Laboratories and pilot lines that develop chips and sensors in small lots need to polish wafers flat on their own premises. They need a chemical mechanical polisher that one operator can run, change over and clean. It stands in a clean room among other equipment, so slurry and mist must stay inside it, and nobody may reach into its polishing chamber while anything turns.

It must take what the laboratories already stock: self-adhesive polishing pads 508 mm across and 2 mm thick, and 100 mm diamond dressing discs with three M4 threads on an 88 mm circle. Pads are dressed in the machine.

The maker is a small builder of process machines. No single part may need more than €3,000 of tooling of its own.

| Target or limit | Value |
|---|---|
| Volume | 30 a year |
| Price aim | €220,000 |
| Wafers | 100, 150 and 200 mm, SEMI M1 |
| Change of wafer size | 45 minutes, one person |
| Output | at least 6 wafers an hour |
| Pressure on the wafer | up to 40 kPa |
| Pressure on the pad round the wafer's edge, set separately | up to 60 kPa |
| Speed of pad and wafer, turning the same way | up to 100 rpm |
| Run-out of the face under the pad | 0.03 mm at most |
| Dressing force | up to 60 N |
| Space, over everything that stands out | 1,600 wide, 1,300 deep, 2,300 mm high |
| Dry mass | 1,500 kg at most |
| Slurry | pH 2 to 11, 20 to 50 °C |
| Electricity | 220 V, three phases, 30 A |
| Other services | air at 0.6 MPa, deionised water, chilled water at 20 °C, 50 mm gravity drain, 78 mm exhaust pipe for 200 m³/h |

## Design

**What the two pressures add up to**

I design for 49 kPa on the wafer and 69 kPa round it, to have something in hand. A 200 mm wafer then takes 49 kPa × 31,400 mm² = 1,540 N. A ring from 201 to 246 mm keeps the wafer in place and presses the pad round it: 69 kPa × 15,800 mm² = 1,090 N. The head must push with 2,630 N.

The wafer runs 130 mm off the pad's centre and sweeps ±12 mm. Its edge reaches 130 + 12 + 100 = 242 mm, inside the pad's 254 mm radius.

**One pad, loaded by hand**

| Choice | Taken | Rejected, and why |
|---|---|---|
| Stations | one platen | Two in a row: two 580 mm splash rings and a 268 mm tray make 1,428 mm. With 214 mm for gun and drain outside the skins, that is 1,642 mm, over the limit |
| Loading | operator and sliding tray | Cassette robot: at one wafer in ten minutes it earns little, and the price aim rules it out |
| Head support | slides on a bridge | A 400 mm swing arm puts 1,050 N m into one post; the bridge's more heavily loaded column takes about 630 N m |
| Platen drive | motor beside it, toothed belt | Motor in line: it blocks the spindle's end, where cooling water enters |
| Basin | welded from plate and pipe | Moulded: a tool over 1 m long for 30 a year breaks the tooling limit |

**Pushing without tilting the wafer**

Platen and bridge are bolted to one 36 mm steel deck, so the polishing force closes there and not through the cabinet. A 70 mm deck would add about 330 kg and break the mass limit. The deck rests on four pads, milled after the base is welded and stress relieved.

The bridge is a 254 × 203 mm tube on two 152 mm columns. The head's axis lies 385 mm in front of the columns' axes. The loaded column tilts by 630 N m × 0.71 m / EI, about 0.1 mrad, or 0.02 mm across the wafer. The head's gimbal takes that up.

The sweep's rails are 200 mm apart and the head hangs 240 mm in front of them. Each of four size 25 blocks carries 2,630 × 240 / 200 / 2 = 1,580 N in pull or push. The lift's 2.4 N m motor on a 5 mm lead gives 2π × 2.4 × 0.9 / 0.005 = 2,700 N.

**Two pressures in one head**

Air over a silicone membrane loads the wafer. Separate air on a rolling diaphragm, 147 mm in mean diameter, loads the whole floating base: 2,630 N / 17,000 mm² = 0.155 MPa, well below the supply. The ring gets what the wafer does not take. The base floats 3 mm on a guided rod, and a 0.8 mm flexure lets it tilt. Three pins carry the torque past the flexure.

**A flat, cooled platen**

With friction taken as 0.5, the platen needs 0.5 × 2,630 N × 0.142 m = 187 N m. A 3 kW servo gives 9.55 × 10 × 2.5 = 239 N m before losses, at 120 rpm.

At the brief's loads and 100 rpm the pad makes 0.5 × 2,205 N × 1.36 m/s = 1.5 kW of heat. Water at 4 L/min carries it off with a rise of 5.4 K, through a channel closed by a brazed lid. The platen's top is a separate 18 mm plate, lapped flat.

**Three wafer sizes, one tray**

The tray runs 250 mm forward, towards the doors. Its floating ring is centred by the head, and centres the wafer in turn. For smaller wafers the head takes a kit held by twelve ring screws and six membrane screws, all reached from above. The diaphragm stays clamped by other screws.

**Dressing the pad**

The arm is as long as its pivot is far from the platen's axis, 350 mm, so the disc can reach the pad's centre. A 40 mm cylinder with a 16 mm rod pulls with 528 N at 0.5 MPa. Through a lever of 55 to 390 mm that is 74 N at the disc, besides the arm's weight.

**Slurry below, drives behind**

Slurry meets chiefly plastics, rubbers, stainless steel and coated aluminium. Anodising lasts only from about pH 4 to 9, so the wetted aluminium of platen, conditioner, tray carrier and shield lug has a closed fluoropolymer coat, of which samples have still to be tested in slurry of pH 2 and pH 11 at 50 °C; the conditioner's air cylinder, whose seals the curing would spoil, is stainless. The sizes drawn hold over the coat; threads and press seats are masked, and closed with sealant in assembly. Whether the pad's adhesive holds on the coat, and whether the heat of curing leaves the platen's face within its 0.03 mm, has to be tested. The polypropylene basin is located at the conditioner's pivot and slides on the deck as it warms. Its five hold-down stubs, 20 mm in 29 mm holes, leave 4.5 mm for that. A partition and a ceiling shut off the electrical plate and most of the drives. A filter unit blows in 150 m³/h and the exhaust draws 170, so air leaks inward.

**Pieces and how they are made**

| Pieces | Material | Process and what it asks |
|---|---|---|
| Base, bridge | steel S235 | sawn, welded, stress relieved, then milled; seats need stock left on |
| Deck | steel S235 | flame cut, stress relieved, milled on both faces |
| Skins, panels | steel DC01 | laser cut or punched, folded, powder coated |
| Chamber sheet | stainless 304 | laser cut, folded, passivated |
| Basin | PP | routed plate and sawn pipe, welded; walls stand in rebates |
| Platen, base, lid | aluminium 6061 | routed, brazed, turned; top lapped; coated with fluoropolymer |
| Platen and head spindles | stainless 17-4PH | turned, gun drilled, seats ground |
| Head housing, base, clamp rings | stainless 316 | turned, milled |
| Retaining rings | PEEK | turned; grooves milled |
| Membranes, diaphragm | silicone | pressed in two-part moulds |
| Manifold, spout | PVDF | milled, drilled |
| Front doors; side door | PC; PVC | routed |

Motors, gearboxes, guides, ball screws, bearings, cylinders, pumps, valves and controls are bought.

**Order of assembly**

1. Weld the base; fit castors and floor pan.
2. Fit platen spindle, motor and belt to the deck on trestles, and hoist it on.
3. Lower the basin; fit platen, conditioner, tray and shield.
4. Bolt on bridge, partition, pumps and upper frame; then slides, spindle and head.
5. Fit the ceiling, then the electrical plate and air panel, both built on the bench.
6. Hang skins and doors; connect and test.

**Check against the brief**

| Target | Verdict |
|---|---|
| 30 a year; tooling limit | not costed; only the silicone parts need moulds |
| Price | not costed; one platen, hand loading and bought drives serve it |
| Wafer sizes | provided for, with two kits and tray inserts; pick-up by vacuum to be tested |
| Change in 45 minutes | to be tested; 18 screws out and in. Running and cleaning by one person are to be tested too |
| 6 wafers an hour | to be tested; estimate 8 to 12 |
| 40 and 60 kPa | met by sizing, 49 and 69 kPa |
| 100 rpm | met near equal speeds, 120 rpm; missed at full load with the pad much slower than the wafer, where the head's drive is too weak |
| Run-out 0.03 mm | to be tested |
| Dressing 60 N | met, 74 N |
| Space | met, 1,414 × 1,178 × 2,075 mm without loose hoses and the site's cable |
| Mass | to be tested; estimate 1,250 kg, which two castors of 1,000 kg can bear |
| Slurry | missed at pH 2 by the acetal of the shield's guide and fork, which acid below about pH 4 attacks: they need another plastic, such as PVDF. The aluminium's coat, the polycarbonate of shield and front doors, which alkali can attack, and the other materials are to be tested at both ends of the pH range at 50 °C |
| Slurry and mist stay inside | to be tested; the exhaust draws more air than the filter unit blows in |
| Pads and dressing discs | met in size, 508 mm face and three screws on 88 mm; the pad's hold on a coated platen to be tested |
| 30 A | not shown; 5,400 W / (1.73 × 220 V) = 14 A leaves out the drives' losses and power factor, with which the line current has to be worked out |
| Other services | connections provided; flows to be tested |
| No reach into the chamber | all three chamber doors have guard locks; logic to be tested |

Trade-offs, and what stays open:

- At the outer end of the sweep the ring overhangs the pad by 11 mm.
- There the wafer also passes 3 mm over the platen's flush screw heads, under the pad. Whether that marks its edge is open; if it does, the sweep must shrink by 3 mm.
- The 200 mm retaining ring is spent after 2.3 mm of wear, and the smaller ones after 1.8 to 2.0 mm, when the membrane's floor meets its plate, although the grooves are 3 mm deep.
- The head's drive gives about 55 N m. Turning a loaded wafer on a still pad would take about 95 at the brief's pressures, so both must start together. The brief asks for more than near equal speeds, so the head needs a stronger motor, servo drive, gearbox and coupling, unless the buyer agrees to that limit.
- The splash shield's screw heads pass the front flashing by only 4 mm.

design.py (build123d, millimetres) builds the pieces and their assembly, and ends with product, the parts list, where each made piece names the folder of its shop programs. Its other words: bodies: what moves as one, the first standing still; joins: how the copies of a body hold; joints: a tree, each at 0 in the pose drawn; stops: copies that meet at the end of a range; loops: pins that close a linkage; couples: gears, screws, belts and cables; springs: their two ends; cables: drawn only; order: each copy with the way it comes from, and how far; show: about six seconds of the product at work; along: threaded on before the wire is fixed; slings: cloth or cord fast to two bodies; bends: pressed aside as the other moves; carries: the load of its use; yearly: how many are made in a year; spec: the ratings, loads, sizes and flows of such a product; drives: what moves each axis; tools: tool points with their payload; unit: two parts of one bought reducer or screw; harnesses: wires and cables with their ends, holds and runs, cut to length; fills: oil, gas, sand, potting or vacuum in a vessel, not drawn. Part 1 of 14:

FILE: design.py
"""Enclosed chemical mechanical polisher for wafers up to 200 mm, with a 508 mm platen."""
import math
from functools import cache

from build123d import *


RIGHT, LEFT, REAR, FRONT, UP, DOWN = (1, 0, 0), (-1, 0, 0), (0, 1, 0), (0, -1, 0), (0, 0, 1), (0, 0, -1)
INWARD, OUTWARD = REAR, FRONT  # on a wall: x along it, y into the machine, z up
BOTH, CORNERS, CENTRE = (-1, 1), ((-1, -1), (1, -1), (-1, 1), (1, 1)), [(0, 0, 0)]
CUT = Mode.SUBTRACT

# Threads: pitch, clearance hole, cap head, key, hexagon across flats
PITCH = {3: 0.5, 4: 0.7, 5: 0.8, 6: 1, 8: 1.25, 10: 1.5, 12: 1.75, 16: 2}
CLEAR = {3: 3.4, 4: 4.5, 5: 5.5, 6: 6.6, 8: 9, 10: 11, 12: 13.5, 16: 17.5}
CAP = {3: 5.5, 4: 7, 5: 8.5, 6: 10, 8: 13, 10: 16, 12: 18, 16: 24}
KEY = {3: 2.5, 4: 3, 5: 4, 6: 5, 8: 6, 10: 8, 12: 10, 16: 14}
FLATS = {4: 7, 5: 8, 6: 10, 8: 13, 10: 16}
G_EIGHTH, G_QUARTER, G_THREE_QUARTER = 9.73, 13.16, 26.44  # ISO 228
PIPE_PITCH = {G_EIGHTH: 0.907, G_QUARTER: 1.337, G_THREE_QUARTER: 1.814}

# Fits and seals: interference of bearing seats and of pins; an O-ring groove's width and depth by its cord
SEAT_GRIP, SMALL_SEAT_GRIP, PIN_GRIP, SPIGOT_PLAY = 0.015, 0.01, 0.025, 0.12
GROOVE = {1.5: (2, 1.15), 3: (4, 2.3)}

# Locknuts DIN 981 (thread, outside, width); their pitch; tab washers DIN 5406 (thickness, tab's width, slot's depth)
MAIN_NUT, HEAD_NUT, PIVOT_NUT = (65, 85, 12), (40, 58, 9), (25, 38, 7)
FINE_PITCH = {65: 2, 40: 1.5, 25: 1.5}
TAB = {65: (1.5, 8, 3), 40: (1.25, 6, 3), 25: (1.25, 5, 2.5)}

# Circlips DIN 471 (groove's diameter and width, outside, thickness)
CIRCLIP, PULLEY_CIRCLIP = (11.5, 1.1, 16, 1), (52, 2.15, 62, 2)

# Cabinet
WIDTH, DEPTH, HEIGHT, SKIN = 1200, 1100, 2000, 1.9
SIDE, FACE = WIDTH / 2, DEPTH / 2
BASE_Z, KICK_Z, DECK_Z = 98, 200, 926
HEM_Z, SEAM_Z = BASE_Z - SKIN, DECK_Z + SKIN
KICK = KICK_Z - HEM_Z
CROWN_R, CROWN_ANGLE, CROWN_FLAT = 180, 36, 20
CROWN_RUN = (CROWN_R + SKIN) * math.tan(math.radians(CROWN_ANGLE / 2)) + CROWN_FLAT
CROWN_BACK, CROWN_Z = CROWN_RUN * math.sin(math.radians(CROWN_ANGLE)), HEIGHT - CROWN_RUN * math.cos(math.radians(CROWN_ANGLE))
END_FLANGE, SIDE_FLANGE, SHORT_FLANGE, FLANGE_SCREW = 45, 50, 12, 30
END_TOP_FLANGE, SIDE_TOP_FLANGE, END_HEM, SIDE_HEM = 80, 38, 165, 55
SEAM, RELIEF, DOOR_GAP = 1, 2, 2.5
FRONT_WALL, REAR_WALL = Pos(0, -FACE, 0), Pos(0, FACE, 0) * Rot(0, 0, 180)
RIGHT_WALL, LEFT_WALL = Pos(SIDE, 0, 0) * Rot(0, 0, 90), Pos(-SIDE, 0, 0) * Rot(0, 0, -90)
FLIP = Rot(0, 180, 0)

# Base frame and deck
TUBE, TUBE_WALL, TUBE_R = 76.2, 6.35, 9.5
LEG_X, LEG_Y, BEARER_Y = 560, 405, 295
DECK_W, DECK_D, DECK_T = 1192, 1080, 36
PAD_W, PAD_L, PAD_T, PAD_Y, PAD_BOLT = 50.8, 120, 18, 330, 35
RAIL_ZS = BASE_Z + TUBE / 2, DECK_Z - DECK_T - PAD_T - TUBE / 2
LEG_Z, LEG_L = BASE_Z + TUBE, RAIL_ZS[1] - RAIL_ZS[0] - TUBE
CASTOR_X, CASTOR_Y, CASTOR_PLATE, CASTOR_BOLT, CASTOR_PLATE_T, FOOT_T = 550, 385, 95, 35, 6, 12.7
ANCHOR_D, ANCHOR_EAR = 12, 35
CASTOR_H = BASE_Z - FOOT_T
FLOOR_W, FLOOR_D, FLOOR_T = 1040, 880, 3.04
KERB_X, KERB_Y, KERB_H = FLOOR_W / 2 - 6, FLOOR_D / 2 - 6, 25  # the pan holds 22 litres
CABLE_HOLE_D, CABLE_HOLE_X, CABLE_HOLE_Y, CABLE_SLEEVE_T, CABLE_SLEEVE_UP = 50, 290, 470, 3, 20
DECK, FLOOR = Pos(0, 0, DECK_Z), Pos(0, 0, LEG_Z)
DECK_SIDE_RAILS, DECK_CROSS_RAILS = [Pos(a * LEG_X, 0, RAIL_ZS[1]) for a in BOTH], [Pos(0, b * BEARER_Y, RAIL_ZS[1]) for b in BOTH]
DECK_PADS = [Pos(a * LEG_X, b * PAD_Y, DECK_Z - DECK_T) for a, b in CORNERS]
CASTORS = [Pos(a * CASTOR_X, b * CASTOR_Y, CASTOR_H) for a, b in CORNERS]
FOOT_PLATES = [castor * Rot(0, 0, 90 + 90 * b) for castor, (_, b) in zip(CASTORS, CORNERS)]
RAIL_ENDS = [Pos(a * LEG_X, b * (LEG_Y + TUBE / 2), z) * Rot(0, 0, 90 + 90 * b) for z in RAIL_ZS for a, b in CORNERS]

# Upper frame
POST, POST_WALL, POST_R = 50.8, 3.175, 5
POST_X, POST_Y, POST_FOOT_L, POST_FOOT_T = 562, 470, 110, 9.53
POST_Z, TOP_RAIL_Z = DECK_Z + POST_FOOT_T, HEIGHT - SKIN - POST / 2
LINTEL_Z = 1596
CEILING_Z = LINTEL_Z + POST
SKIN_SCREW_OFF, ROOF_SCREW_OFF = 11, 12
POST_FEET = [Pos(a * POST_X, b * POST_Y, DECK_Z) * Rot(0, 0, 90 + 90 * b) for a, b in CORNERS]
POSTS = [Pos(a * POST_X, b * POST_Y, POST_Z) for a, b in CORNERS]
TOP_SIDE_RAILS = [Pos(a * POST_X, 0, TOP_RAIL_Z) * Rot(0, 0, 90 + 90 * a) for a in BOTH]
TOP_CROSS_RAILS = [Pos(0, b * POST_Y, TOP_RAIL_Z) * Rot(0, 0, 90 + 90 * b) for b in BOTH]
LINTEL, ROOF, CEILING = Pos(0, -POST_Y, LINTEL_Z + POST / 2), Pos(0, 0, HEIGHT), Pos(0, 0, CEILING_Z)

# Front doors and their frame
BAY_X, DOOR_Z, DOOR_H, DOOR_T, DOOR_SWINGS = 478, 1352, 478, 8, (180, 180, 180, 120, 120)
APRON_Z, BROW_Z = DOOR_Z - DOOR_H / 2 - 3, DOOR_Z + DOOR_H / 2 + 3
REBATE, WINDOW_T, WINDOW_W, WINDOW_H, WINDOW_R = 12, 3.04, 900, 468, 16
WINDOW_TOP, WINDOW_BACK = DOOR_Z + WINDOW_H / 2, REBATE + WINDOW_T
WINDOW_FRAME_W, WINDOW_FRAME_ZS = 972, (1106, 1606)
HINGE_W, HINGE_H, HINGE_T, HINGE_STUD_X, HINGE_STUD_Z, HINGE_STUD_L = 30, 40, 6, 18, 11, 14
HINGE_ZS = 1191, 1503
STIFFENER_XS, STIFFENER_D, STIFFENER_L, FOAM_W, FOAM_T = (9, 70), 24, 800, 5, 6
PULL_L, PULL_W, PULL_RIM, DOOR_PULL_X = 116, 54, 4, 71
CATCH_X, CATCH_L, CATCH_SCREW_X = 32, 46, 16
LOCK_X, LOCK_L, LOCK_H, LOCK_YS, LOCK_SLOT_X, LOCK_KEY_X = 165, 206, 54, (16, 54), 88, 128
LOCK_Z = WINDOW_TOP - LOCK_H / 2
SILL_Z, SILL_H, SILL_OUT, SILL_L = 1100, 15.875, 19.05, 1018

# Fascia and stop button
FASCIA_W, FASCIA_H, FASCIA_T, FASCIA_Z = 746, 262, 3.04, 1735
STUD_SEAT_D, STUD_SEAT_DEPTH = 7.4, 1.9  # blind seat of an M4 concealed-head stud
SCREEN_X, BEZEL_W, BEZEL_H, SCREEN_W, SCREEN_H, SCREEN_CUT_W, SCREEN_CUT_H = 125, 245, 190, 208, 154, 231, 176
BUTTON_X, BUTTON_PITCH, BUTTON_HOLE = 305, 72.5, 22.5  # IEC 60947-5-1 mounting hole
BARREL_D, BARREL_THREAD_L, BARREL_L = 22, 18, 44
BUTTON_SPOTS = [(-BUTTON_X + k * BUTTON_PITCH, 0, z) for z in (-4, -72) for k in range(3)] + [(BUTTON_X, 0, z) for z in (-21, -82, 59)]
STOP_X, STOP_Z, STOP_PLATE_W, STOP_PLATE_H, STOP_SCREW_IN = 389, 1009, 166, 102, 6
FASCIA, STOP_PLATE = FRONT_WALL * Pos(0, -FASCIA_T, FASCIA_Z), FRONT_WALL * Pos(STOP_X, -SKIN, STOP_Z)
BUTTONS = [FASCIA * Pos(p) for p in BUTTON_SPOTS]

# Lower panels and steel doors
PANEL_W, PANEL_H, PANEL_Z, PANEL_R, JAMB_LAP, JAMB_W = 952, 530, 572, 25, 15, 39
LATCH_X, LATCH_Z, LATCH_D = 440, 189, 19
HINGE_JAMB_W, DOOR_JAMB_T, RIB_L, RIB_W, RIB_D, RIB_PLAY, DOOR_MAGNET = 62, 4.76, 900, 16, 14, 0.5, (15, 5)
DOOR_RIB_W, DOOR_RIB_ENDS, DOOR_RIB_ROOM, JAMB_BACK = 48, (25, 8), 3, SKIN + DOOR_JAMB_T  # a rib stops so far short of its door's edges
INTERLOCK_W, INTERLOCK_T, INTERLOCK_L, INTERLOCK_GAP = 25, 16, 88, 3
PANEL_PULL_X, PANEL_PULL_Z = 343, 205
LOUVRE_L, LOUVRE_W, LOUVRE_H, LOUVRE_PITCH, LOUVRE_ROWS = 106, 15, 9, 21, 6
LOUVRE_XS, LOUVRE_Z = (-280, -104, 104, 280), -212
SIDE_DOOR_Y, SIDE_DOOR_Z, SIDE_DOOR_W, SIDE_DOOR_H, SIDE_DOOR_T = -198, 1458, 636, 686, 6
SIDE_OPENING_YS, SIDE_OPENING_ZS, SIDE_HINGE_PITCH = (-443, 90), (1140, 1770), 340
LOOP_Y, LOOP_PITCH, LOOP_OUT, LOOP_D = -490, 102, 36, 8
SLURRY_DOOR_Y, SLURRY_DOOR_Z, SLURRY_DOOR_W, SLURRY_DOOR_H, SLURRY_HINGE_PITCH = -225, 440, 230, 500, 274
REAR_DOOR_W, REAR_DOOR_H, REAR_DOOR_Z, REAR_HINGE_PITCH, STEEL_DOOR_R, DOOR_LOUVRE_Z = 700, 660, 1320, 440, 10, -170
PANEL, REAR_PANEL, REAR_DOOR = FRONT_WALL * Pos(0, 0, PANEL_Z), REAR_WALL * Pos(0, 0, PANEL_Z), REAR_WALL * Pos(0, 0, REAR_DOOR_Z)
SIDE_DOOR, SLURRY_DOOR = RIGHT_WALL * Pos(SIDE_DOOR_Y, -SIDE_DOOR_T, SIDE_DOOR_Z), RIGHT_WALL * Pos(SLURRY_DOOR_Y, 0, SLURRY_DOOR_Z)
LEFT_DOOR, RIGHT_DOOR = [FRONT_WALL * Pos(a * BAY_X / 2, 0, DOOR_Z) for a in BOTH]
HINGES = [
    *[FRONT_WALL * Pos(-BAY_X, 0, z) * FLIP for z in HINGE_ZS],
    *[FRONT_WALL * Pos(BAY_X, 0, z) for z in HINGE_ZS],
    *[SIDE_DOOR * Pos(SIDE_DOOR_W / 2 + SEAM, 0, a * SIDE_HINGE_PITCH / 2) for a in BOTH],
    *[SLURRY_DOOR * Pos(SLURRY_DOOR_W / 2 + SEAM, 0, a * SLURRY_HINGE_PITCH / 2) for a in BOTH],
    *[REAR_DOOR * Pos(REAR_DOOR_W / 2 + SEAM, 0, a * REAR_HINGE_PITCH / 2) for a in BOTH]]
DOORS = ["left door", "right door", "side door", "slurry door", "rear door"]
LATCHES = [*[PANEL * Pos(a * LATCH_X, 0, b * LATCH_Z) * Rot(0, 90 - 90 * a, 0) for a, b in CORNERS], REAR_DOOR * Pos((PANEL_W - REAR_DOOR_W) / 2 - LATCH_X, 0, 0) * FLIP]
CATCHES = [FRONT_WALL * Pos(a * CATCH_X, 0, DOOR_Z + b * WINDOW_H / 2) * Rot(0, 90 - 90 * b, 0) for a, b in CORNERS]
LOCKS = [FRONT_WALL * Pos(a * LOCK_X, 0, LOCK_Z) * Rot(0, 90 - 90 * a, 0) for a in BOTH]
LOCK_RAILS = [FRONT_WALL * Pos(a * LOCK_X, WINDOW_BACK, WINDOW_TOP) for a in BOTH]
SILL, SIDE_SILL = FRONT_WALL * Pos(0, 0, SILL_Z), RIGHT_WALL * Pos(SIDE_DOOR_Y, 0, SILL_Z)
LOOP = RIGHT_WALL * Pos(LOOP_Y, -SIDE_DOOR_T, SIDE_DOOR_Z)
SIDE_SWITCH = RIGHT_WALL * Pos(POST / 2 + SKIN - POST_Y, 0, SIDE_DOOR_Z)
SIDE_LOCK, SIDE_LOCK_W, SIDE_LOCK_L, SIDE_KEY_Z, SIDE_KEY_T = SIDE_SWITCH * Pos(0, 0, -170), 30, 150, 55, 10
REAR_SWITCH = REAR_DOOR * Pos(JAMB_LAP - REAR_DOOR_W / 2, 0, 110)
SLURRY_RIBS, REAR_RIBS = [[door * Pos(0, 0, a * pitch / 2) for a in BOTH] for door, pitch in ((SLURRY_DOOR, SLURRY_HINGE_PITCH), (REAR_DOOR, REAR_HINGE_PITCH))]
DOOR_MAGNET_SPOTS = [((DOOR_MAGNET[0] - SLURRY_DOOR_W) / 2, SKIN, a * 200) for a in BOTH]
HINGE_SIDES, STIFFENERS = [[FRONT_WALL * Pos(a * BAY_X, 0, z) * Rot(0, 90 - 90 * a, 0) for a in BOTH] for z in (DOOR_Z, sum(HINGE_ZS) / 2)]
PANEL_RIBS = [PANEL * Pos(0, SKIN, b * (PANEL_H / 2 - JAMB_LAP - RIB_PLAY)) * Rot(0, 90 - 90 * b, 0) for b in BOTH]
STRAPS = {"access panel": (PANEL, PANEL_W), "slurry door": (SLURRY_DOOR, SLURRY_DOOR_W), "rear door": (REAR_DOOR, REAR_DOOR_W)}
STUD_FLANGE = 11, 1.5
STRAP_LUGS = [place * Pos(w / 2 + x, y + STUD_FLANGE[1], 60) * Rot(-90, 0, 90) for door, (place, w) in STRAPS.items() for x, y in ((-45, SKIN), (10, JAMB_BACK if door in DOORS else 2 * SKIN))]
SKIN_LUGS = {sheet: wall * Pos(x, SKIN + STUD_FLANGE[1], z) * Rot(-90, 0, 90) for sheet, wall, x, z in (
    ("Right skin", RIGHT_WALL, 490, 760), ("Rear skin", REAR_WALL, -540, 760), ("Rear panel", REAR_WALL, -400, 760), ("Left skin", LEFT_WALL, -490, 760), ("Front skin", FRONT_WALL, -575, 760),
    ("Right hood", RIGHT_WALL, 520, 1200), ("Rear hood", REAR_WALL, 460, 1200), ("Left hood", LEFT_WALL, -520, 1200), ("Brow", FRONT_WALL, 420, 1760), ("Roof", ROOF * Rot(-90, 0, 0), -420, 420))}

# Guns, stubs and utilities
OUTLET_X, OUTLET_Z, OUTLET_D, OUTLET_T, OUTLET_PCD, OUTLET_BOSS = 527, 842, 62, 8, 46, 14
PEG_L, PEG_NECK = 58, (39.8, 46.2)
HOSE_OUT, HOSE_D, COIL_R, COIL_PITCH, HOSE_SOCKET = 24, 6, 13, 13, 10
WATER_COIL = [(-26, -100), (-51, -372, 32), (14, -372, 32), (17, -218)]
GAS_COIL = [(3, -78), (-4, -352, 35), (71, -352, 35), (66, -200)]
WATER_TAIL, GAS_TAIL = (24, -158), (54, -133)
DUCT_X, DUCT_Y, DUCT_D, DUCT_WALL, DUCT_UP, DUCT_FLANGE_D, DUCT_FLANGE_T, DUCT_PCD = 470, -350, 78, 3, 75, 124, 5, 104
DUCT_MOUTH_Z = 1190  # low in the chamber, so that the clean air falls past the wafer
STUB_D, STUB_L, STUB_FLANGE, STUB_FLANGE_T, STUB_SCREW = 63, 80, 86, 12, 34
DRAIN_X, DRAIN_Y, DRAIN_Z, DRAIN_D, DRAIN_WALL, DRAIN_FALL, DRAIN_OUT, DRAIN_SOCKET = 400, 100, 667, 50, 3, 18, 95, 25
DRAIN_RUN = (SIDE - DRAIN_X) / math.cos(math.radians(DRAIN_FALL))
ELBOW_Z = DRAIN_Z + DRAIN_RUN * math.sin(math.radians(DRAIN_FALL))
DRAIN_WAY = (math.cos(math.radians(DRAIN_FALL)), 0, -math.sin(math.radians(DRAIN_FALL)))
OUTLETS = [FRONT_WALL * Pos(a * OUTLET_X, 0, OUTLET_Z) for a in BOTH]
WATER_GUN, GAS_GUN = LEFT_WALL * Pos(500, 0, 866), RIGHT_WALL * Pos(-490, 0, 834)
DUCT, STUB, ELBOW = Pos(DUCT_X, DUCT_Y, HEIGHT), RIGHT_WALL * Pos(366, 0, 1892), Pos(DRAIN_X, DRAIN_Y, ELBOW_Z)
AIR_SET, WATER_VALVE = RIGHT_WALL * Pos(330, 0, 760), RIGHT_WALL * Pos(320, 0, 440)
WATER_FILTER, GAS_FILTER = RIGHT_WALL * Pos(120, 0, 435), RIGHT_WALL * Pos(30, 0, 310)
FILTER_OUT_Z = -40
COOLANT_VALVES = [RIGHT_WALL * Pos(y, 0, 310) for y in (230, 320)]  # each lever has room for its quarter turn
ISOLATOR, MAINS_GLAND = REAR_WALL * Pos(-460, 0, 1500), REAR_WALL * Pos(-460, 0, 1040)

# Basin
BASIN_X, BASIN_YS, BASIN_FLOOR_T, BASIN_WALL_T, BASIN_H = 534, (-501, 253), 15, 8, 174
SPLASH_D, SPLASH_T, SPLASH_H, BASIN_REBATE = 580, 5, 132, 2
SCUPPERS, SCUPPER_W, SCUPPER_H = 6, 50, 15
GUTTER_R, GUTTER_W, GUTTER_HEAD, GUTTER_DEPTH, GUTTER_FALL = 260, 40, 470, 10, 0.01  # depth at the drain; it falls 1 in 100
SPLASH_GROOVE_DS = SPLASH_D + 1.5, SPLASH_D - 2 * SPLASH_T - 0.5
COLLAR_D, COLLAR_H, PIVOT_COLLAR_D, PIVOT_COLLAR_H, CUP_D, COLLAR_T = 220, 60, 75, 76, 130, 5
CUP_GROOVE_DS, WALL_FOOT_Z = (CUP_D + 0.5, CUP_D - 2 * COLLAR_T - 1.5), BASIN_FLOOR_T - BASIN_REBATE
STANDPIPE_D, STANDPIPE_BORE, STANDPIPE_H, STANDPIPE_SPOTS = 32, 26, 100, [(-200, -348, 0), (-505, -410, 0), (386, 200, 0)]
OVERFLOW_SPOT, OVERFLOW_H, LEVEL_SPOT, LEVEL_H = (470, -40, 0), COLLAR_H - 15, (470, 20, 0), 15
OVERFLOW = DECK * Pos(OVERFLOW_SPOT) * Pos(0, 0, OVERFLOW_H - STANDPIPE_H)  # with the drain blocked, the basin spills down this open standpipe into the floor pan, and not over the platen's collar
LEVEL_SWITCH = DECK * Pos(LEVEL_SPOT) * Pos(0, 0, BASIN_FLOOR_T)
SEAL_WASHER_D, SEAL_WASHER_T, FITTING_L = 40, 2, 14
# The pivot's collar locates the basin. From there it grows 3.2 at most between 20 and 50 degrees, and slides on the deck
HOLD_D, HOLD_HOLE, HOLD_L = 20, 29, DECK_T + 1
HOLDS = [DECK * Pos(x, y, -HOLD_L) for x, y in ((-250, -440), (230, -460), (-300, 215), (490, 215), (490, -200))]
WEEP_D, WEEP_SPOTS = 20, [(a * 120, BASIN_YS[1] - 7, 0) for a in BOTH]
BOOT_T, BOOT_STRETCH, BOOT_ZS = 2, 0.055, (-10, 8, 13)  # hem, neck and top, from the standpipe's rim

# Platen, heights from the deck's top
PLATEN_D = 508
PLATEN_X, PLATEN_Y, PAD_TOP, POLISH_PAD_T = 30, -50, 119, 2
PLATEN_ZS = 67, 99, PAD_TOP - POLISH_PAD_T  # underside, joint and top
SKIRT_D, SKIRT_T, SKIRT_Z, PLATEN_PCD, SPIGOT_D, SPIGOT_H = 256, 6, 51, 490, 50, 8
MAIN_BEARING, MAIN_BEARING_ZS, MAIN_SEAL = (65, 120, 23), (7, -190), (80, 120, 10)
HOUSING_D, HOUSING_FLANGE_D, HOUSING_FLANGE_T, HOUSING_TOP, HOUSING_PCD = 150, 200, 20, 42, 176
SHAFT_FLANGE_D, SHAFT_FLANGE_T, SHAFT_PCD, SHAFT_END_D, SHAFT_END_Z, SHAFT_BORE, UNION_THREAD_L = 150, 20, 120, 55, -285, 20, 20
PULLEY_Z, BELT_SPAN, BELT_W, BELT_PITCH, WHEEL_TEETH, PINION_TEETH = -278, 341, 50, 8, 90, 36
STOOL, STOOL_Z, STOOL_T, STOOL_CHEEK_T, STOOL_FOOT_T, STOOL_FOOT_W, STOOL_FOOT_Y = 200, -314, 19.05, 12.7, 12.7, 63.5, 112
GEAR_PILOT, GEAR_PCD, GEAR_SHAFT, STAY_T = 80, 100, 32, 4.76
PLATEN_SOCKETS = [(a * 24, 80, -300) for a in BOTH]
STAY_PIN_X, FORK_XS, FORK_T, FORK_PLAY = -50, (-64, -40), 5, 0.5
UNION_BEARING_D, UNION_BEARING_ZS = 47, (-30, 0)
JACK_W, JACK_L, JACK_H, JACK_GAP, JACK_Y, BELT_TAKE_UP = 19.05, 50, 15.875, 10, 138, 4
COOLING_LID_T, CHANNEL_W, CHANNEL_H, CHANNEL_RS, CHANNEL_LAND, RETURN_R, COOLING_PORTS = 6, 12.7, 10, (205, 170, 135, 100), 22, 17, (12, 8)
FEED_BOSS_D, FEED_BOSS_Z, NIPPLE_D, NIPPLE_L, NIPPLE_THREAD_L, NIPPLE_SOCKET, RETURN_WELL_D, RETURN_WELL_Z = 22, 63, 19, 18, 18, 15, 36, 38
FEED_TUBE_D, FEED_TUBE_WALL, FLANGE_RING, WATER_PORT_ZS, WATER_PORT_X = 9.525, 0.9, (62, 3), (-66, -92), 48
NIPPLE_BORE, NIPPLE_SOCKET_D, NIPPLE_FLAT_ZS = 6.5, FEED_TUBE_D + 0.025, (-14, -3)
GUARD_R, GUARD_ROLL_R, GUARD_ZS, GUARD_X, GUARD_SCREW_ZS = 132, 110, (-290, -42), 50 - BELT_SPAN, (-265, -95)
STOOL_CHEEK_W, GUARD_NECK = STOOL - 20, STOOL / 2 - STOOL_CHEEK_T / 2
GUARD_SHIFT, GUARD_SLOT_W = 70, 11.5  # the guard slides so far off the stool before it drops
CHANNEL_Z = PLATEN_ZS[1] - COOLING_LID_T - CHANNEL_H
PLATEN = Pos(PLATEN_X, PLATEN_Y, DECK_Z)
PLATEN_MOTOR = PLATEN * Pos(-BELT_SPAN, 0, STOOL_Z)
WHEEL, PINION = PLATEN * Pos(0, 0, PULLEY_Z), PLATEN * Pos(-BELT_SPAN, 0, PULLEY_Z)
STOOL_FEET = [PLATEN * Pos(-BELT_SPAN, b * STOOL_FOOT_Y, -DECK_T) * Rot(0, 0, 90 - 90 * b) for b in BOTH]
STOOL_CHEEKS = [PLATEN_MOTOR * Pos(0, b * (STOOL / 2 - STOOL_CHEEK_T), 0) for b in BOTH]
JACKS = [PLATEN * Pos(STOOL / 2 - BELT_SPAN + JACK_GAP, b * JACK_Y, -DECK_T) for b in BOTH]
UNION_STAY = PLATEN * Pos(0, 0, STOOL_Z)
GUTTER_RUN, GUTTER_BEARING = math.hypot(DRAIN_X - PLATEN_X, DRAIN_Y - PLATEN_Y), math.degrees(math.atan2(DRAIN_Y - PLATEN_Y, DRAIN_X - PLATEN_X))
GUTTER = Pos(PLATEN_X, PLATEN_Y, 0) * Rot(0, 0, GUTTER_BEARING)

# Carrier head, heights from the ring's face
WAFER_D, WAFER_T, POCKET_D = 200, 0.725, 201  # SEMI M1 wafer, wafer pocket 200
HEAD_D, WEAR_T, RING_T, RING_PCD, RING_GROOVES = 246, 8, 22, 224, 12
HEAD_BASE_TOP, CHAMBER_R, CHAMBER_Z, BOSS_R, BOSS_Z, RUBBER_T = 36, 78, 31, 85, 16, 1.2
MEMBRANE_T, MEMBRANE_LIP_R, MEMBRANE_PCD, SQUEEZE = 1.5, 86, 183, 0.3
GIMBAL_R, GIMBAL_Z, GIMBAL_RIM_T, FLEXURE_R, GIMBAL_PCD, GIMBAL_ROD_D, GIMBAL_TOP, FLOAT = 38, 28, 4, 25, 64, 12, 87, (-1, 2)
ROD_BORE_Z, FLEXURE_T, GIMBAL_BORE, RING_GROOVE = GIMBAL_TOP + 4, 0.8, 6, (3.175, 3, 30)  # width, depth and slant of the ring's grooves
LEAD_IN_D, PASSAGE_STEP_Z, THRUST_Z, HANG_R, HANG_Z = 6.5, 72, CHAMBER_Z + FLOAT[1], 55, 50
DISC_R, DISC_ZS, NECK_R, DIAPHRAGM_RS, DIAPHRAGM_CREST, INNER_PCD = 68, (42.2, 55), 31, (54, 86), 49, 98
CLAMP_RING_T, CLAMP_SLOPE_RS, WEIR_R, WEIR_TOP, VENT_D, VENT_Z = 9, (98, 106), HANG_R + 3.5, 63, 4, 39.5
UMBRELLA_R, UMBRELLA_T, UMBRELLA_HUB_R, UMBRELLA_ZS = 63, 2.5, 35, (59, 70, 73)  # hem, eave and top
COUPLE_Z, COUPLE_R, COUPLE_T, COUPLE_ANGLE, PASSAGE_D, PASSAGE_R, DRIVE_PIN_D, DRIVE_PIN_X, DRIVE_PIN_Y = 105, 42, 6, 15, 4, 12, 6, -4, 18
CLAMP_D, CLAMP_W, CLAMP_EAR_X, CLAMP_EAR_Y, CLAMP_GAP = 96, 24, 64, 11, 1
PASSAGE_RING, ROD_RING, ROD_RING_Z, GIMBAL_RING, BOSS_RING, BOSS_RING_Z = (7, 1.5), (9.5, 1.5), 55, (54, 1.5), (167, 1.5), 18.5
TORQUE_PIN, TORQUE_PIN_PCD, TORQUE_PIN_SEAT, TORQUE_PIN_PLAY, TORQUE_PIN_RELIEF = (6, 24), 67, 9, 0.3, 6.5
ROD_BUSH, BUSH_GRIP, BUSH_PLAY, BOSS_GROOVE_DEPTH = (GIMBAL_ROD_D - 0.04, 14, 25), 0.05, 0.05, 1.05  # shaft, seat and length; the boss's O-ring is squeezed 26%
BOSS_SEAT_R, BUSH_SEAT_L = BOSS_R + SPIGOT_PLAY / 2, 2 * ROD_BUSH[2] + 1

# Change parts, which take the place of backbone, ring and membrane on the same screws, all reached from above; the diaphragm stays clamped
SMALL_WAFERS = {100: 0.525, 150: 0.675}  # SEMI M1: diameter and thickness
POCKET_PLAY, RING_W = POCKET_D - WAFER_D, (HEAD_D - POCKET_D) / 2
KIT_PLATE_Z, KIT_WEB_ZS, KIT_FACE_T, KIT_LIP_W, KIT_SCREW_IN, KIT_HOLE_D, KIT_HOLE_PCD, KIT_PORT_D = 4.5, (13, BOSS_Z - 0.05), 2, 14, 8.5, 8, 44, 4.5
LEDGE_W, LEDGE_DEPTH, OVERHANG, NEST_PLAY, PILOT_PLAY, PILOT_H, PILOT_LEAD, NOTCH_W, NOTCH_DROP = 4, 2, 1, 0.5, 0.3, 6, (1.5, 4), 30, 5  # the wafer lies within 0.4 of the ring's axis, and has 0.5
INSERT_D, INSERT_RISE, INSERT_SPIGOT, INSERT_FLANGE_T = WAFER_D - 2 * OVERHANG, 12, 3, 3
RACK_L, RACK_W, RACK_T, RACK_FLOOR, KIT_RIM_ZS = 190, 110, 25, 7, (WEAR_T - 1, RING_T)
KIT_SLOT, KIT_Y, GUIDE_SLOT, GUIDE_SLOT_Y, INSERT_SLOT, INSERT_Y = (146, 16), 34, (146, 19), 0, (126, 16), -32
RACKS, ON_EDGE = [FLOOR * Pos(x, -365, FLOOR_T) for x in (130, 385)], Rot(-90, 0, 0)
KITS = {wafer: rack * Pos(0, KIT_Y - sum(KIT_RIM_ZS) / 2, RACK_FLOOR + HEAD_D / 2) * ON_EDGE for wafer, rack in zip(SMALL_WAFERS, RACKS)}
INSERTS = {wafer: rack * Pos(0, INSERT_Y + (INSERT_SPIGOT + INSERT_RISE) / 2, RACK_FLOOR + INSERT_D / 2) * Rot(90, 0, 0) for wafer, rack in zip(SMALL_WAFERS, RACKS)}
GUIDE_INSERTS = {wafer: rack * Pos(0, GUIDE_SLOT_Y + (INSERT_RISE + PILOT_H) / 2, RACK_FLOOR + HEAD_D / 2) * Rot(90, 0, 0) for wafer, rack in zip(SMALL_WAFERS, RACKS)}

# Head spindle and slides, from the head's axis
LOAD_X, HEAD_Z, POLISH_OFFSET, SWEEP = -400, 1205, 130, 12
TRANSFER, LIFT, OVERRUN = PLATEN_X - POLISH_OFFSET - LOAD_X, HEAD_Z - DECK_Z - PAD_TOP, 5
SWEEP_RANGE, LIFT_RANGE = (-OVERRUN, TRANSFER + 15), (-LIFT - OVERRUN, OVERRUN)  # the lift follows ring and pad as they wear
HEAD_BEARING, HEAD_BEARING_ZS, HEAD_SEAL = (40, 68, 15), (140, 335), (50, 68, 8)
QUILL_D, QUILL_Z, QUILL_FLANGE_D, QUILL_FLANGE_T, QUILL_PCD = 88, 128, 122, 14, 105
UNION_ZS, UNION_SEAT_D, SPINDLE_END_D, SPINDLE_TOP = (362, 432), 35, 20, 462
AIR_PORT_ZS, AIR_PORT_X, AIR_PORT_Y = (386, 410), 12, -53
CARRIAGE_W, CARRIAGE_ZS, CARRIAGE_FRONT, SHELF_T, CHEEK_T, MOTOR_SHELF_T = 180, (245, 510), -66, 25, 12.7, 15.88
SHELF_Z, HEAD_PILOT, HEAD_SOCKET = CARRIAGE_ZS[0] + SHELF_T, (60, 3.5), (-25, -41, 193)
LIFT_SCREW_Y, LIFT_PLATE_YS, LIFT_RAIL_X, LIFT_BLOCK_ZS, LIFT_RAIL_L = 92, (123, 142), 52, (310, 465), 405
GUIDE = {20: dict(w=20, h=17.5, high=30, wide=44, long=78, holes=(32, 36), d=5), 25: dict(w=23, h=22, high=36, wide=48, long=84, holes=(35, 35), d=6)}  # ISO 12090-1
RAIL_PITCH, RAIL_EDGE_H, WIPER_L, STOP_L, STOP_W, STOP_H, BUFFER_T = 60, 3, 12, 25, 40, 25, 3
SADDLE_W, SADDLE_T, SADDLE_ZS = 184, 32, (66, 710)
SADDLE_Y = LIFT_PLATE_YS[1] + GUIDE[20]["high"]
SWEEP_Z, SWEEP_RAIL_SPAN, SWEEP_BLOCK_X, SWEEP_RAIL_L, RAIL_PAD_T, RAIL_PAD_W, RAIL_PAD_L = 582, 200, 48, 500, 18, 44.45, 560
SCREW_D, LIFT_LEAD, SWEEP_LEAD, NUT_D, NUT_PCD, NUT_FLANGE_T, NUT_BLOCK_L = 20, 5, 10, 36, 47, 10, 50  # DIN 69051 nut
BRACKET_L, BRACKET_LUG, SUPPORT_D, SUPPORT_PCD, SUPPORT_T, SWEEP_AXIS_H = 88, 16, 40, 50, 15, 33
TAIL_W, TAIL_L, TAIL_H, SEAT_DEPTH, SEAT_MARGIN = 72, 20, 23, 2, 6  # both bearings of the sweep screw stand on seats milled into the beam
LUG_W, LUG_R, LUG_SCREW, PILOT_DEPTH, COUPLING_WINDOW_ZS = 30, 10, 19, 4, (30, 76)
SERVO = {60: dict(pilot=50, pcd=70, shaft=14, out=30), 80: dict(pilot=70, pcd=90, shaft=19, out=35)}
SWEEP_SERVO, LIFT_SERVO, SWING_SERVO = (60, 120), (80, 158), (60, 150)  # frame and length
SERVO_FLANGE_T, LIFT_SCREW_L, SWEEP_SCREW_L = 8, 447, 565
COVER_T, COVER_FRONT, COVER_ZS, COVER_SLOT = 1.52, -72, (63, 460), 136
GREASE_PAN_T, GREASE_PAN_H, GREASE_PAN_FRONT = 1.21, 11, 69
HATCH_Y, HATCH_W, HATCH_LAP, HATCH_STUD, GASKET_T, GASKET_GAP = 118, 104, 18, (4, 10), 1.2, 1
HEAD = Pos(LOAD_X, PLATEN_Y, HEAD_Z)
LIFT_RAIL_Z = LIFT_BLOCK_ZS[0] - GUIDE[20]["long"] / 2 + LIFT_RANGE[0]
LIFT_RAILS = [HEAD * Pos(a * LIFT_RAIL_X, SADDLE_Y, LIFT_RAIL_Z + LIFT_RAIL_L / 2) for a in BOTH]
LIFT_BLOCKS = [HEAD * Pos(a * LIFT_RAIL_X, SADDLE_Y, z) for z in LIFT_BLOCK_ZS for a in BOTH]
LIFT_DRIVE, LIFT_NUT = HEAD * Pos(0, LIFT_SCREW_Y, CARRIAGE_ZS[1] + OVERRUN), HEAD * Pos(0, LIFT_SCREW_Y, SHELF_Z)
HEAD_MOTOR = HEAD * Pos(0, 0, CARRIAGE_ZS[1] + MOTOR_SHELF_T)
SADDLE, LIFT_PLATE, SHELF = HEAD * Pos(0, SADDLE_Y, 0), HEAD * Pos(0, LIFT_PLATE_YS[0], CARRIAGE_ZS[0]), HEAD * Pos(0, 0, SHELF_Z)
CHEEKS = [HEAD * Pos(a * (CARRIAGE_W - CHEEK_T) / 2, 0, CARRIAGE_ZS[0]) for a in BOTH]
COVER_SIDES = [HEAD * Pos(a * (SADDLE_W + COVER_T) / 2, 0, 0) for a in BOTH]
HATCHES = [HEAD * Pos(a * (SADDLE_W / 2 + COVER_T), HATCH_Y, LIFT_BLOCK_ZS[0]) * Rot(0, 90 * a, 0) for a in BOTH]
NIPPLE_OUT = {-1: FLIP, 1: Location()}  # the guide blocks of the left and of the right are so turned that their nipples look outward
HEAD_CLAMPS = [HEAD * Pos(0, 0, COUPLE_Z) * Rot(0, 0, a) for a in (90, 270)]

# Bridge
BEAM_L, BEAM_H, BEAM_D, COLUMN, BRIDGE_WALL, BRIDGE_R = 1060, 254, 203.2, 152.4, 9.525, 14
COLUMN_X, COLUMN_FOOT_W, COLUMN_FOOT_T, COLUMN_BOLTS = 420, 230, 24, (96, 55)
COLUMN_DOWEL, COLUMN_DOWEL_SPOTS, BEAM_END_T, BEAM_END_IN = (10, 40), [(a * COLUMN_BOLTS[0], 0, 0) for a in BOTH], 6.35, 12
BEAM_Z = HEAD_Z + SWEEP_Z
RAIL_SEAT_Y = PLATEN_Y + SADDLE_Y + SADDLE_T + GUIDE[25]["high"]
BEAM_FACE = RAIL_SEAT_Y + RAIL_PAD_T
COLUMN_FACE = BEAM_FACE + BEAM_D - COLUMN
SWEEP_RAIL_X = LOAD_X + sum(SWEEP_RANGE) / 2
ALONG_X = Rot(0, 90, 0)
BEAM = Pos(0, BEAM_FACE + BEAM_D / 2, BEAM_Z)
COLUMNS = [Pos(a * COLUMN_X, COLUMN_FACE + COLUMN / 2, DECK_Z + COLUMN_FOOT_T) for a in BOTH]
SWEEP_RAILS = [Pos(SWEEP_RAIL_X, RAIL_SEAT_Y, BEAM_Z + b * SWEEP_RAIL_SPAN / 2) * ALONG_X for b in BOTH]
SWEEP_BLOCKS = [Pos(LOAD_X + a * SWEEP_BLOCK_X, RAIL_SEAT_Y, BEAM_Z + b * SWEEP_RAIL_SPAN / 2) * ALONG_X for a, b in CORNERS]
SWEEP_AXIS_Y = BEAM_FACE + SEAT_DEPTH - SWEEP_AXIS_H
SWEEP_DRIVE = Pos(40, SWEEP_AXIS_Y, BEAM_Z) * ALONG_X
SWEEP_NUT, SWEEP_TAIL = Pos(LOAD_X + NUT_BLOCK_L / 2, SWEEP_AXIS_Y, BEAM_Z) * ALONG_X, SWEEP_DRIVE * Pos(0, 0, -SWEEP_SCREW_L)
LIMIT_W, LIMIT_H, LIMIT_L, LIMIT_X, LIMIT_Z, TRIP = 10, 16, 28, -81, 43, 1.5  # a block's edge trips its sensor so far short of the stop
LIMITS = [*[Pos(LOAD_X + at + a * (NUT_BLOCK_L / 2 - TRIP), BEAM_FACE, BEAM_Z + LIMIT_Z) * ALONG_X for a, at in zip(BOTH, SWEEP_RANGE)],
          *[SADDLE * Pos(LIMIT_X, 0, z + at + a * (GUIDE[20]["long"] / 2 - WIPER_L - TRIP)) for a, z, at in zip(BOTH, LIFT_BLOCK_ZS, LIFT_RANGE)]]
RAIL_TIPS = [*[(rail, a, SWEEP_RAIL_L / 2) for rail in SWEEP_RAILS for a in BOTH], *[(rail, -1, LIFT_RAIL_L / 2) for rail in LIFT_RAILS]]
BUFFERS, STOPS = [[rail * Pos(0, 0, a * (tip + past)) for rail, a, tip in RAIL_TIPS] for past in (BUFFER_T / 2, BUFFER_T + STOP_L / 2)]

# Conditioner, heights from the deck's top
ARM_L, DRESSER_D, DRESSER_T, DRESSER_PCD, SWING = 350, 100, 6, 88, 90
PIVOT_BEARING, PIVOT_BEARING_ZS, PIVOT_D, PIVOT_FLANGE_D, PIVOT_Z, PIVOT_PCD = (25, 47, 12), (68, -46), 64, 112, -66, 94
PIVOT_SKIRT_DS, SKIRT_LIP_D, SKIRT_LIP_H, HOLDER_SOCKET_L, HOLDER_HUB_R = (PIVOT_COLLAR_D + 12, PIVOT_COLLAR_D + 4), 58, 3, 14, 15

POST_HEAD_D, POST_HEAD_T, YOKE_PCD = 62, 11, 48  # the head passes through deck and collar, so that the pivot goes in as one cartridge
YOKE_Z, YOKE_T, YOKE_W, ARM_HINGE_X, RAM_X, RAM_H, RAM_RANGE = 94, 12, 80, -40, 15, 40, (-1, 4)
ARM_W, ARM_ZS, ARM_PIN_Z, ARM_END_D, ARM_POCKET_W, ARM_POCKET_Z = 60, (160, 194), 177, 110, 42, 182
ARM_PIN_D, ROD_SLOT_W, ROD_SLOT_L, YOKE_THROAT_Z, HOLDER_WEB_ZS = 10, 8.05, 11, ARM_ZS[0] - 8, (131.5, 133)
ARM_BUSH, RAM_PORTS = (ARM_PIN_D, 12, 15), [(x, 35, 20) for x in (-6, 4, 16)]
DISC_MOTOR_X, DISC_PULLEY_Z, DISC_TEETH, DISC_BELT_PITCH, DISC_BELT_W, DISC_TAKE_UP = 180, 161.5, 20, 5, 9, 1  # the bearing cap shifts so far to tension the belt
DISC_BEARING, DISC_BEARING_ZS, CAP_SPIGOT_D, CAP_TOP, CAP_PCD, HOLDER_SOCKET_Z, END_CAP_T = (12, 28, 8), (182, 198), 38, 212, 88, 140, 4
HOOD_XS, HOOD_TOP, HOOD_HEM, HOOD_PLUG_HOLE, DISC_MOTOR_Z = (-35, 222), 241, 180, 23, 21
DISC_SOCKET = (-50, 28, DISC_MOTOR_Z)
PIVOT = Pos(PLATEN_X, PLATEN_Y - ARM_L, DECK_Z)
DRESSER, DISC_MOTOR, RAM = PIVOT * Pos(ARM_L, 0, 0), PIVOT * Pos(DISC_MOTOR_X, 0, ARM_ZS[1]), PIVOT * Pos(RAM_X, 0, YOKE_Z + YOKE_T)
DISC_WHEEL, DISC_PINION = DRESSER * Pos(0, 0, DISC_PULLEY_Z) * Rot(0, 0, 180), PIVOT * Pos(DISC_MOTOR_X, 0, DISC_PULLEY_Z)

# Tray, shield and slurry arm
TRAY_D, TRAY_H, TRAY_FLOOR, TRAY_STROKE, SLIDER_L, SLIDE_END, SLIDE_W, SLIDE_H = 268, 32, 18, 250, 70, 20, 100, 46
TRAY_WALL, LEDGE_Z, TRAY_DRAIN_D, TRAY_DRAIN_X = 4, 34, 16, 84
SPRAY_Z, SPRAY_BORE, SPRAY_END_Y, SPRAY_PORT_Y, SPRAY_PORT_L, JET_D, JETS = 9, 8.8, 31, TRAY_D / 2 - 1, 9, 1.2, ((34, -20), (37, 10), (60, 10), (85, 10))  # place and outward lean of each jet
GUIDE_RING_D, GUIDE_TRAVEL, GUIDE_PCD, GUIDE_PIN, GUIDE_PIN_HEAD, GUIDE_PIN_THREAD, GUIDE_FLOAT = 256, 2.5, 224, (6, 10), (10, 4.5), (5, 9.5), 0.75  # shoulder screw ISO 7379
SPRING_D, SPRING_WIRE, SPRING_COILS, SPRING_FREE, SPRING_FITTED, SPRING_SEAT_D, SPRING_SEAT = 8, 0.7, 6, 20, 14.5, 8.5, 2  # three press 15 N against 7 N of weight
CARRIER_W, CARRIER_L, CARRIER_H, CARRIER_WEB, CARRIER_GAP, TABLE_PROUD = 144, 50, 74, 10, 116, 2
SLIDE_COVER_W, SLIDE_COVER_ZS, SLIDE_SKIRT_L = 104, (1, 49), 328
RISER_POST_X, RISER_POST_L = 42, 114
SHIELD_W, SHIELD_H, SHIELD_T, SHIELD_Y, SHIELD_TOP, SHIELD_STROKE = 1030, 192, 5, -479, 1192, 120
SHIELD_ROD_X, SHIELD_ROD_D, ROD_TIP_D, ROD_TIP_L, SHIELD_BLOCK, SHIELD_BLOCK_H, FORK_W, FORK_FLOOR = 495, 16, 12, 130, 44, 140, 16.2, 10
CYLINDER_X, CYLINDER_W, CYLINDER_L, CYLINDER_ROD_D, SHIELD_LUG_H = -441, 46, 216, 30, 30
MANIFOLD_L, MANIFOLD_H, MANIFOLD_D, MANIFOLD_CHAMFER, WAND_D, WAND_R = 186, 62, 30, 14, 15.875, 32
FLUTE_D, FLUTE_XS = 8, (26, 63)
MANIFOLD_X, MANIFOLD_Y, MANIFOLD_Z, WAND_ELBOW_X, WAND_POST_X, WAND_POST_Y, WAND_POST_D = -47, -235, 1242, 148, 60, 286, 31.75
SOCKET_Y, SOCKET_D, SOCKET_L, SOCKET_DEPTH = 216, 34, 40, 30
WAND_END_X, WAND_END_Y, WAND_BORE = WAND_POST_X - MANIFOLD_X, SOCKET_Y + SOCKET_DEPTH - MANIFOLD_Y, WAND_D + 0.025
WAND_PATH = [(MANIFOLD_L / 2 - 26, 0), (WAND_ELBOW_X - MANIFOLD_X, 0, WAND_R), (WAND_END_X, WAND_END_Y - 70, WAND_R), (WAND_END_X, WAND_END_Y)]
SPOUT_X, SPOUT_YS, SPOUT_W, SPOUT_T, SPOUT_BORE, SPOUT_HEEL_X, SPOUT_FOOT_T = 68, (64, 78, 92), 22, 25, 3.2, 8, 10
RINSE_PORT_X, RINSE_PASSAGE_Y = -25, -2
PAD_RINSE_Y, PAD_RINSE_AIM, PAD_RINSE_PORT_L, PAD_RINSE_BORE, PAD_RINSE_ORIFICE = 45, -6, 7, 8.8, 2.5  # the fan lies on a radius of the pad, and passes the head's rim
NOZZLE_L, NOZZLE_TIP_R, NOZZLE_THREAD_L, NOZZLE_BORE, SLIT_AT, SLIT_W, SLIT_FLOOR, SLIT_LEAN, SLIT_AIM = 62, 8.5, 10, 6, 56, 2.4, 3.6, 40, -2
PUMP_BOX_Y, PUMP_BOX_XS, PUMP_BOX_ZS = 150, (191, 258, 540), (1180, 1275, 1620)
PUMP_X, PUMP_ZS, PUMP_PORT = 450, (1260, 1385, 1510), (-44, -24, 22)
LINER_W, LINER_YS, PARTITION_Z, PARTITION_FLANGE, CEILING_SLOT_X, CEILING_SLOT_YS = 1184, (-444, 242), DECK_Z, 95, 15, (-126, 158)
CORNER_FLANGE, CORNER_Z, PARTITION_NOTCH, LINER_LIP_H, LINER_LIP_IN = 38, 1133, 14, 12, 8
STRIP, BAY_STRIP, EDGE_STRIP, FOAM_SQUEEZE = (20, 6), (58, 20), (32, 12), 1.5  # width and thickness of the chamber's foam seals
CORNER_Y, LINER_TOP = COLUMN_FACE - CORNER_FLANGE, 1660
BELLOWS_XS, BELLOWS_YS, BELLOWS_H, BELLOWS_END, PLEATS, CLOTH_T = (-LINER_W / 2, 110), (-146, 178), 14, 6, 20, 1.5  # their fixed ends; a pleat goes from 4 to 20.5
FILTER_UNIT, FILTER_W, FILTER_D, FILTER_H, FILTER_RIM, FILTER_EAR = CEILING * Pos(0, -275, SKIN), 500, 230, 160, 20, 18
BEARER_L, BEARER_T, LINTEL_SEAL_ZS, LOCK_LEAD_X, LOCK_LEAD_Y = 305, 4.76, (1598, 1610), 292, 38 - FACE
BAFFLE_XS, BAFFLE_Y, BAFFLE_ZS, BAFFLE_KICK = (474, 522, 595), -532.5, (1123, 1588), (8, 14)
WET_Z = DECK_Z + BASIN_FLOOR_T
SLIDE = Pos(LOAD_X, PLATEN_Y - TRAY_STROKE / 2, DECK_Z + RISER_POST_L)
SLIDE_END_Y = (TRAY_STROKE + SLIDER_L + SLIDE_END) / 2
SLIDE_ENDS = [SLIDE * Pos(0, b * SLIDE_END_Y, 0) * Rot(0, 0, 90 + 90 * b) for b in BOTH]
RISER_POSTS = [end * Pos(a * RISER_POST_X, 0, -RISER_POST_L) for end in SLIDE_ENDS for a in BOTH]
CARRIER = SLIDE * Pos(0, TRAY_STROKE / 2, -TABLE_PROUD)  # the slide lies with its table downward
TRAY = CARRIER * Pos(0, 0, CARRIER_H)
SHIELD, CYLINDER = Pos(0, SHIELD_Y, SHIELD_TOP), Pos(CYLINDER_X, -POST_Y, LINTEL_Z)
SHIELD_BLOCKS = [SHIELD * Pos(a * SHIELD_ROD_X, SHIELD_BLOCK / 2, 0) for a in BOTH]
SHIELD_LUG = SHIELD * Pos(CYLINDER_X, 0, 0)
POST_SEAT_Z, STUD_D, STUD_L, STEM_D, STEM_L, POST_FLAT, POST_FLAT_ZS = WET_Z + SEAL_WASHER_T, 10, 32, 8, 75, 1.5, (10, 24)
WET_POST_D, RINSE_POST_L, RINSE_PORT_L, RINSE_BORE, SENSOR_D, SENSOR_ZS, SENSOR_NUT_T = 25.4, 40, 9, 4, 18, (-25, 35), 4
RINSE_POST = Pos(-495, -110, POST_SEAT_Z)
SHIELD_RODS = [Pos(a * SHIELD_ROD_X, SHIELD_Y + SHIELD_BLOCK / 2, DECK_Z) for a in BOTH]
DECK_POSTS, DECK_POST_D, DECK_STUD_L, ROD_FLAT_ZS = SHIELD_RODS + RISER_POSTS, 15.875, 20, (410, 424)
SHIELD_ROD_L = LINTEL_Z + 8 - DECK_Z
WAFER_SENSOR = CEILING * Pos(LOAD_X, PLATEN_Y - TRAY_STROKE, 0)  # it looks down on the middle of the tray when this is out, and so sees every size of wafer
MANIFOLD, WAND_POST = Pos(MANIFOLD_X, MANIFOLD_Y, MANIFOLD_Z), Pos(WAND_POST_X, WAND_POST_Y, DECK_Z)
WAND_FOOT = WAND_POST * Rot(0, 0, -90)
ARM_SOCKET = Pos(WAND_POST_X, SOCKET_Y, MANIFOLD_Z) * Rot(-90, 0, 0)
PARTITION, PUMP_BOX = Pos(0, COLUMN_FACE, PARTITION_Z), Pos(PUMP_BOX_XS[0], PUMP_BOX_Y, PUMP_BOX_ZS[0])
PUMPS = [Pos(PUMP_X, PUMP_BOX_Y, z) for z in PUMP_ZS]

# Flashings (length, upstand, reach, fall), which lead what runs down the chamber's walls over the basin's rim
RIM_Z, SIDE_FLASHING_Y = DECK_Z + BASIN_H, sum(LINER_YS) / 2
LINER_Z = RIM_Z + 11
FRONT_FLASHING, SIDE_FLASHING, REAR_FLASHING = (1052, 12, 44, 4), (LINER_YS[1] - LINER_YS[0], LINER_TOP - LINER_Z, 76, 9), (LINER_W - 4, 12, 24, 8)
FLASHINGS = [FRONT_WALL * Pos(0, WINDOW_BACK, RIM_Z + 5.5), *[wall * Pos(a * SIDE_FLASHING_Y, SKIN, LINER_Z) for wall, a in zip((LEFT_WALL, RIGHT_WALL), BOTH)],
             Pos(0, COLUMN_FACE - SKIN, RIM_Z + 42) * Rot(0, 0, 180)]

# Electrical plate, air panel and slurry store
PLATE_W, PLATE_H, PLATE_T, PLATE_FLANGE, PLATE_NOTCH = 660, 620, 2.66, 45, (10, 45)  # it passes through the rear door's jamb
PLATE_SCREW_X, PLATE_SCREW_Z, PLATE_LUG_T = 306, 280, 6.35
DIN_L, DIN_ZS, DIN_SCREW_X = 560, (-40, -215), 255
WIRE_DUCT_L, DUCT_DEPTH, DUCT_ZS, RISER_X, DUCT_SLOT_PITCH, DUCT_GAPS = 540, 50, (55, -135, -288), 300, 20, (50, -130)  # at the gaps a finger is broken out
PLATE = Pos(0, 314, REAR_DOOR_Z) * Rot(0, 0, 180)
PLATE_LUGS = [PLATE * Pos(a * PLATE_SCREW_X, PLATE_T, b * PLATE_SCREW_Z) * Rot(0, 90 - 90 * a, 0) for a, b in CORNERS]
DRIVE_Z, DRIVE_H = 195, 170
MAIN_DRIVE, AXIS_DRIVES = PLATE * Pos(-220, 0, DRIVE_Z), [PLATE * Pos(-100 + 80 * k, 0, DRIVE_Z) for k in range(4)]
DIN_RAILS = [PLATE * Pos(0, 0, z) for z in DIN_ZS]
WIRE_DUCTS = [*[PLATE * Pos(0, 0, z) for z in DUCT_ZS], *[PLATE * Pos(a * RISER_X, 0, 0) * Rot(0, -90, 0) for a in BOTH]]
DRIVER, PUMP_DRIVER_XS, DISC_DRIVER_X = (22, 90, 100), (-222, -245, -268), 225  # width, height and depth; places on the lower rail
BOARD_W, BOARD_H, BOARD_T, BOARD_R, STANDOFF_L = 100, 140, 1.6, 2, 12
BOARD_PLUGS = {"controller": (-14, -62), "supply": (28, -62), "valves": (-12, 48), "sensors": (23, 35), "fan": (-4, 62), "lower limit": (13, 62), "upper limit": (30, 62)}
BOARD = PLATE * Pos(225, PLATE_T - STANDOFF_L, 190) * Rot(90, 0, 0)
FAN_SIZE, FAN_T, FAN_HOLES, FAN = 120, 38, 105, REAR_WALL * Pos(0, 0, 1780)
EARTH_NUT_ZS = 1, 1.6, 5.6  # tops of the ring terminal, the washer and the nut
EARTH_LUGS = [Pos(120, 440, DECK_Z), PLATE * Pos(-268, 0, 300) * Rot(90, 0, 180)]
AIR_PANEL_W, AIR_PANEL_H, AIR_PANEL_FOOT = 420, 520, 70
AIR_PANEL = Pos(-250, -330, LEG_Z + FLOOR_T)
REGULATORS = [AIR_PANEL * Pos(-140 + 80 * k, 0, 420) for k in range(3)]
VALVE_ISLAND, EJECTOR, TRAP = AIR_PANEL * Pos(-70, 0, 250), AIR_PANEL * Pos(130, 0, 420), AIR_PANEL * Pos(130, 0, 290)
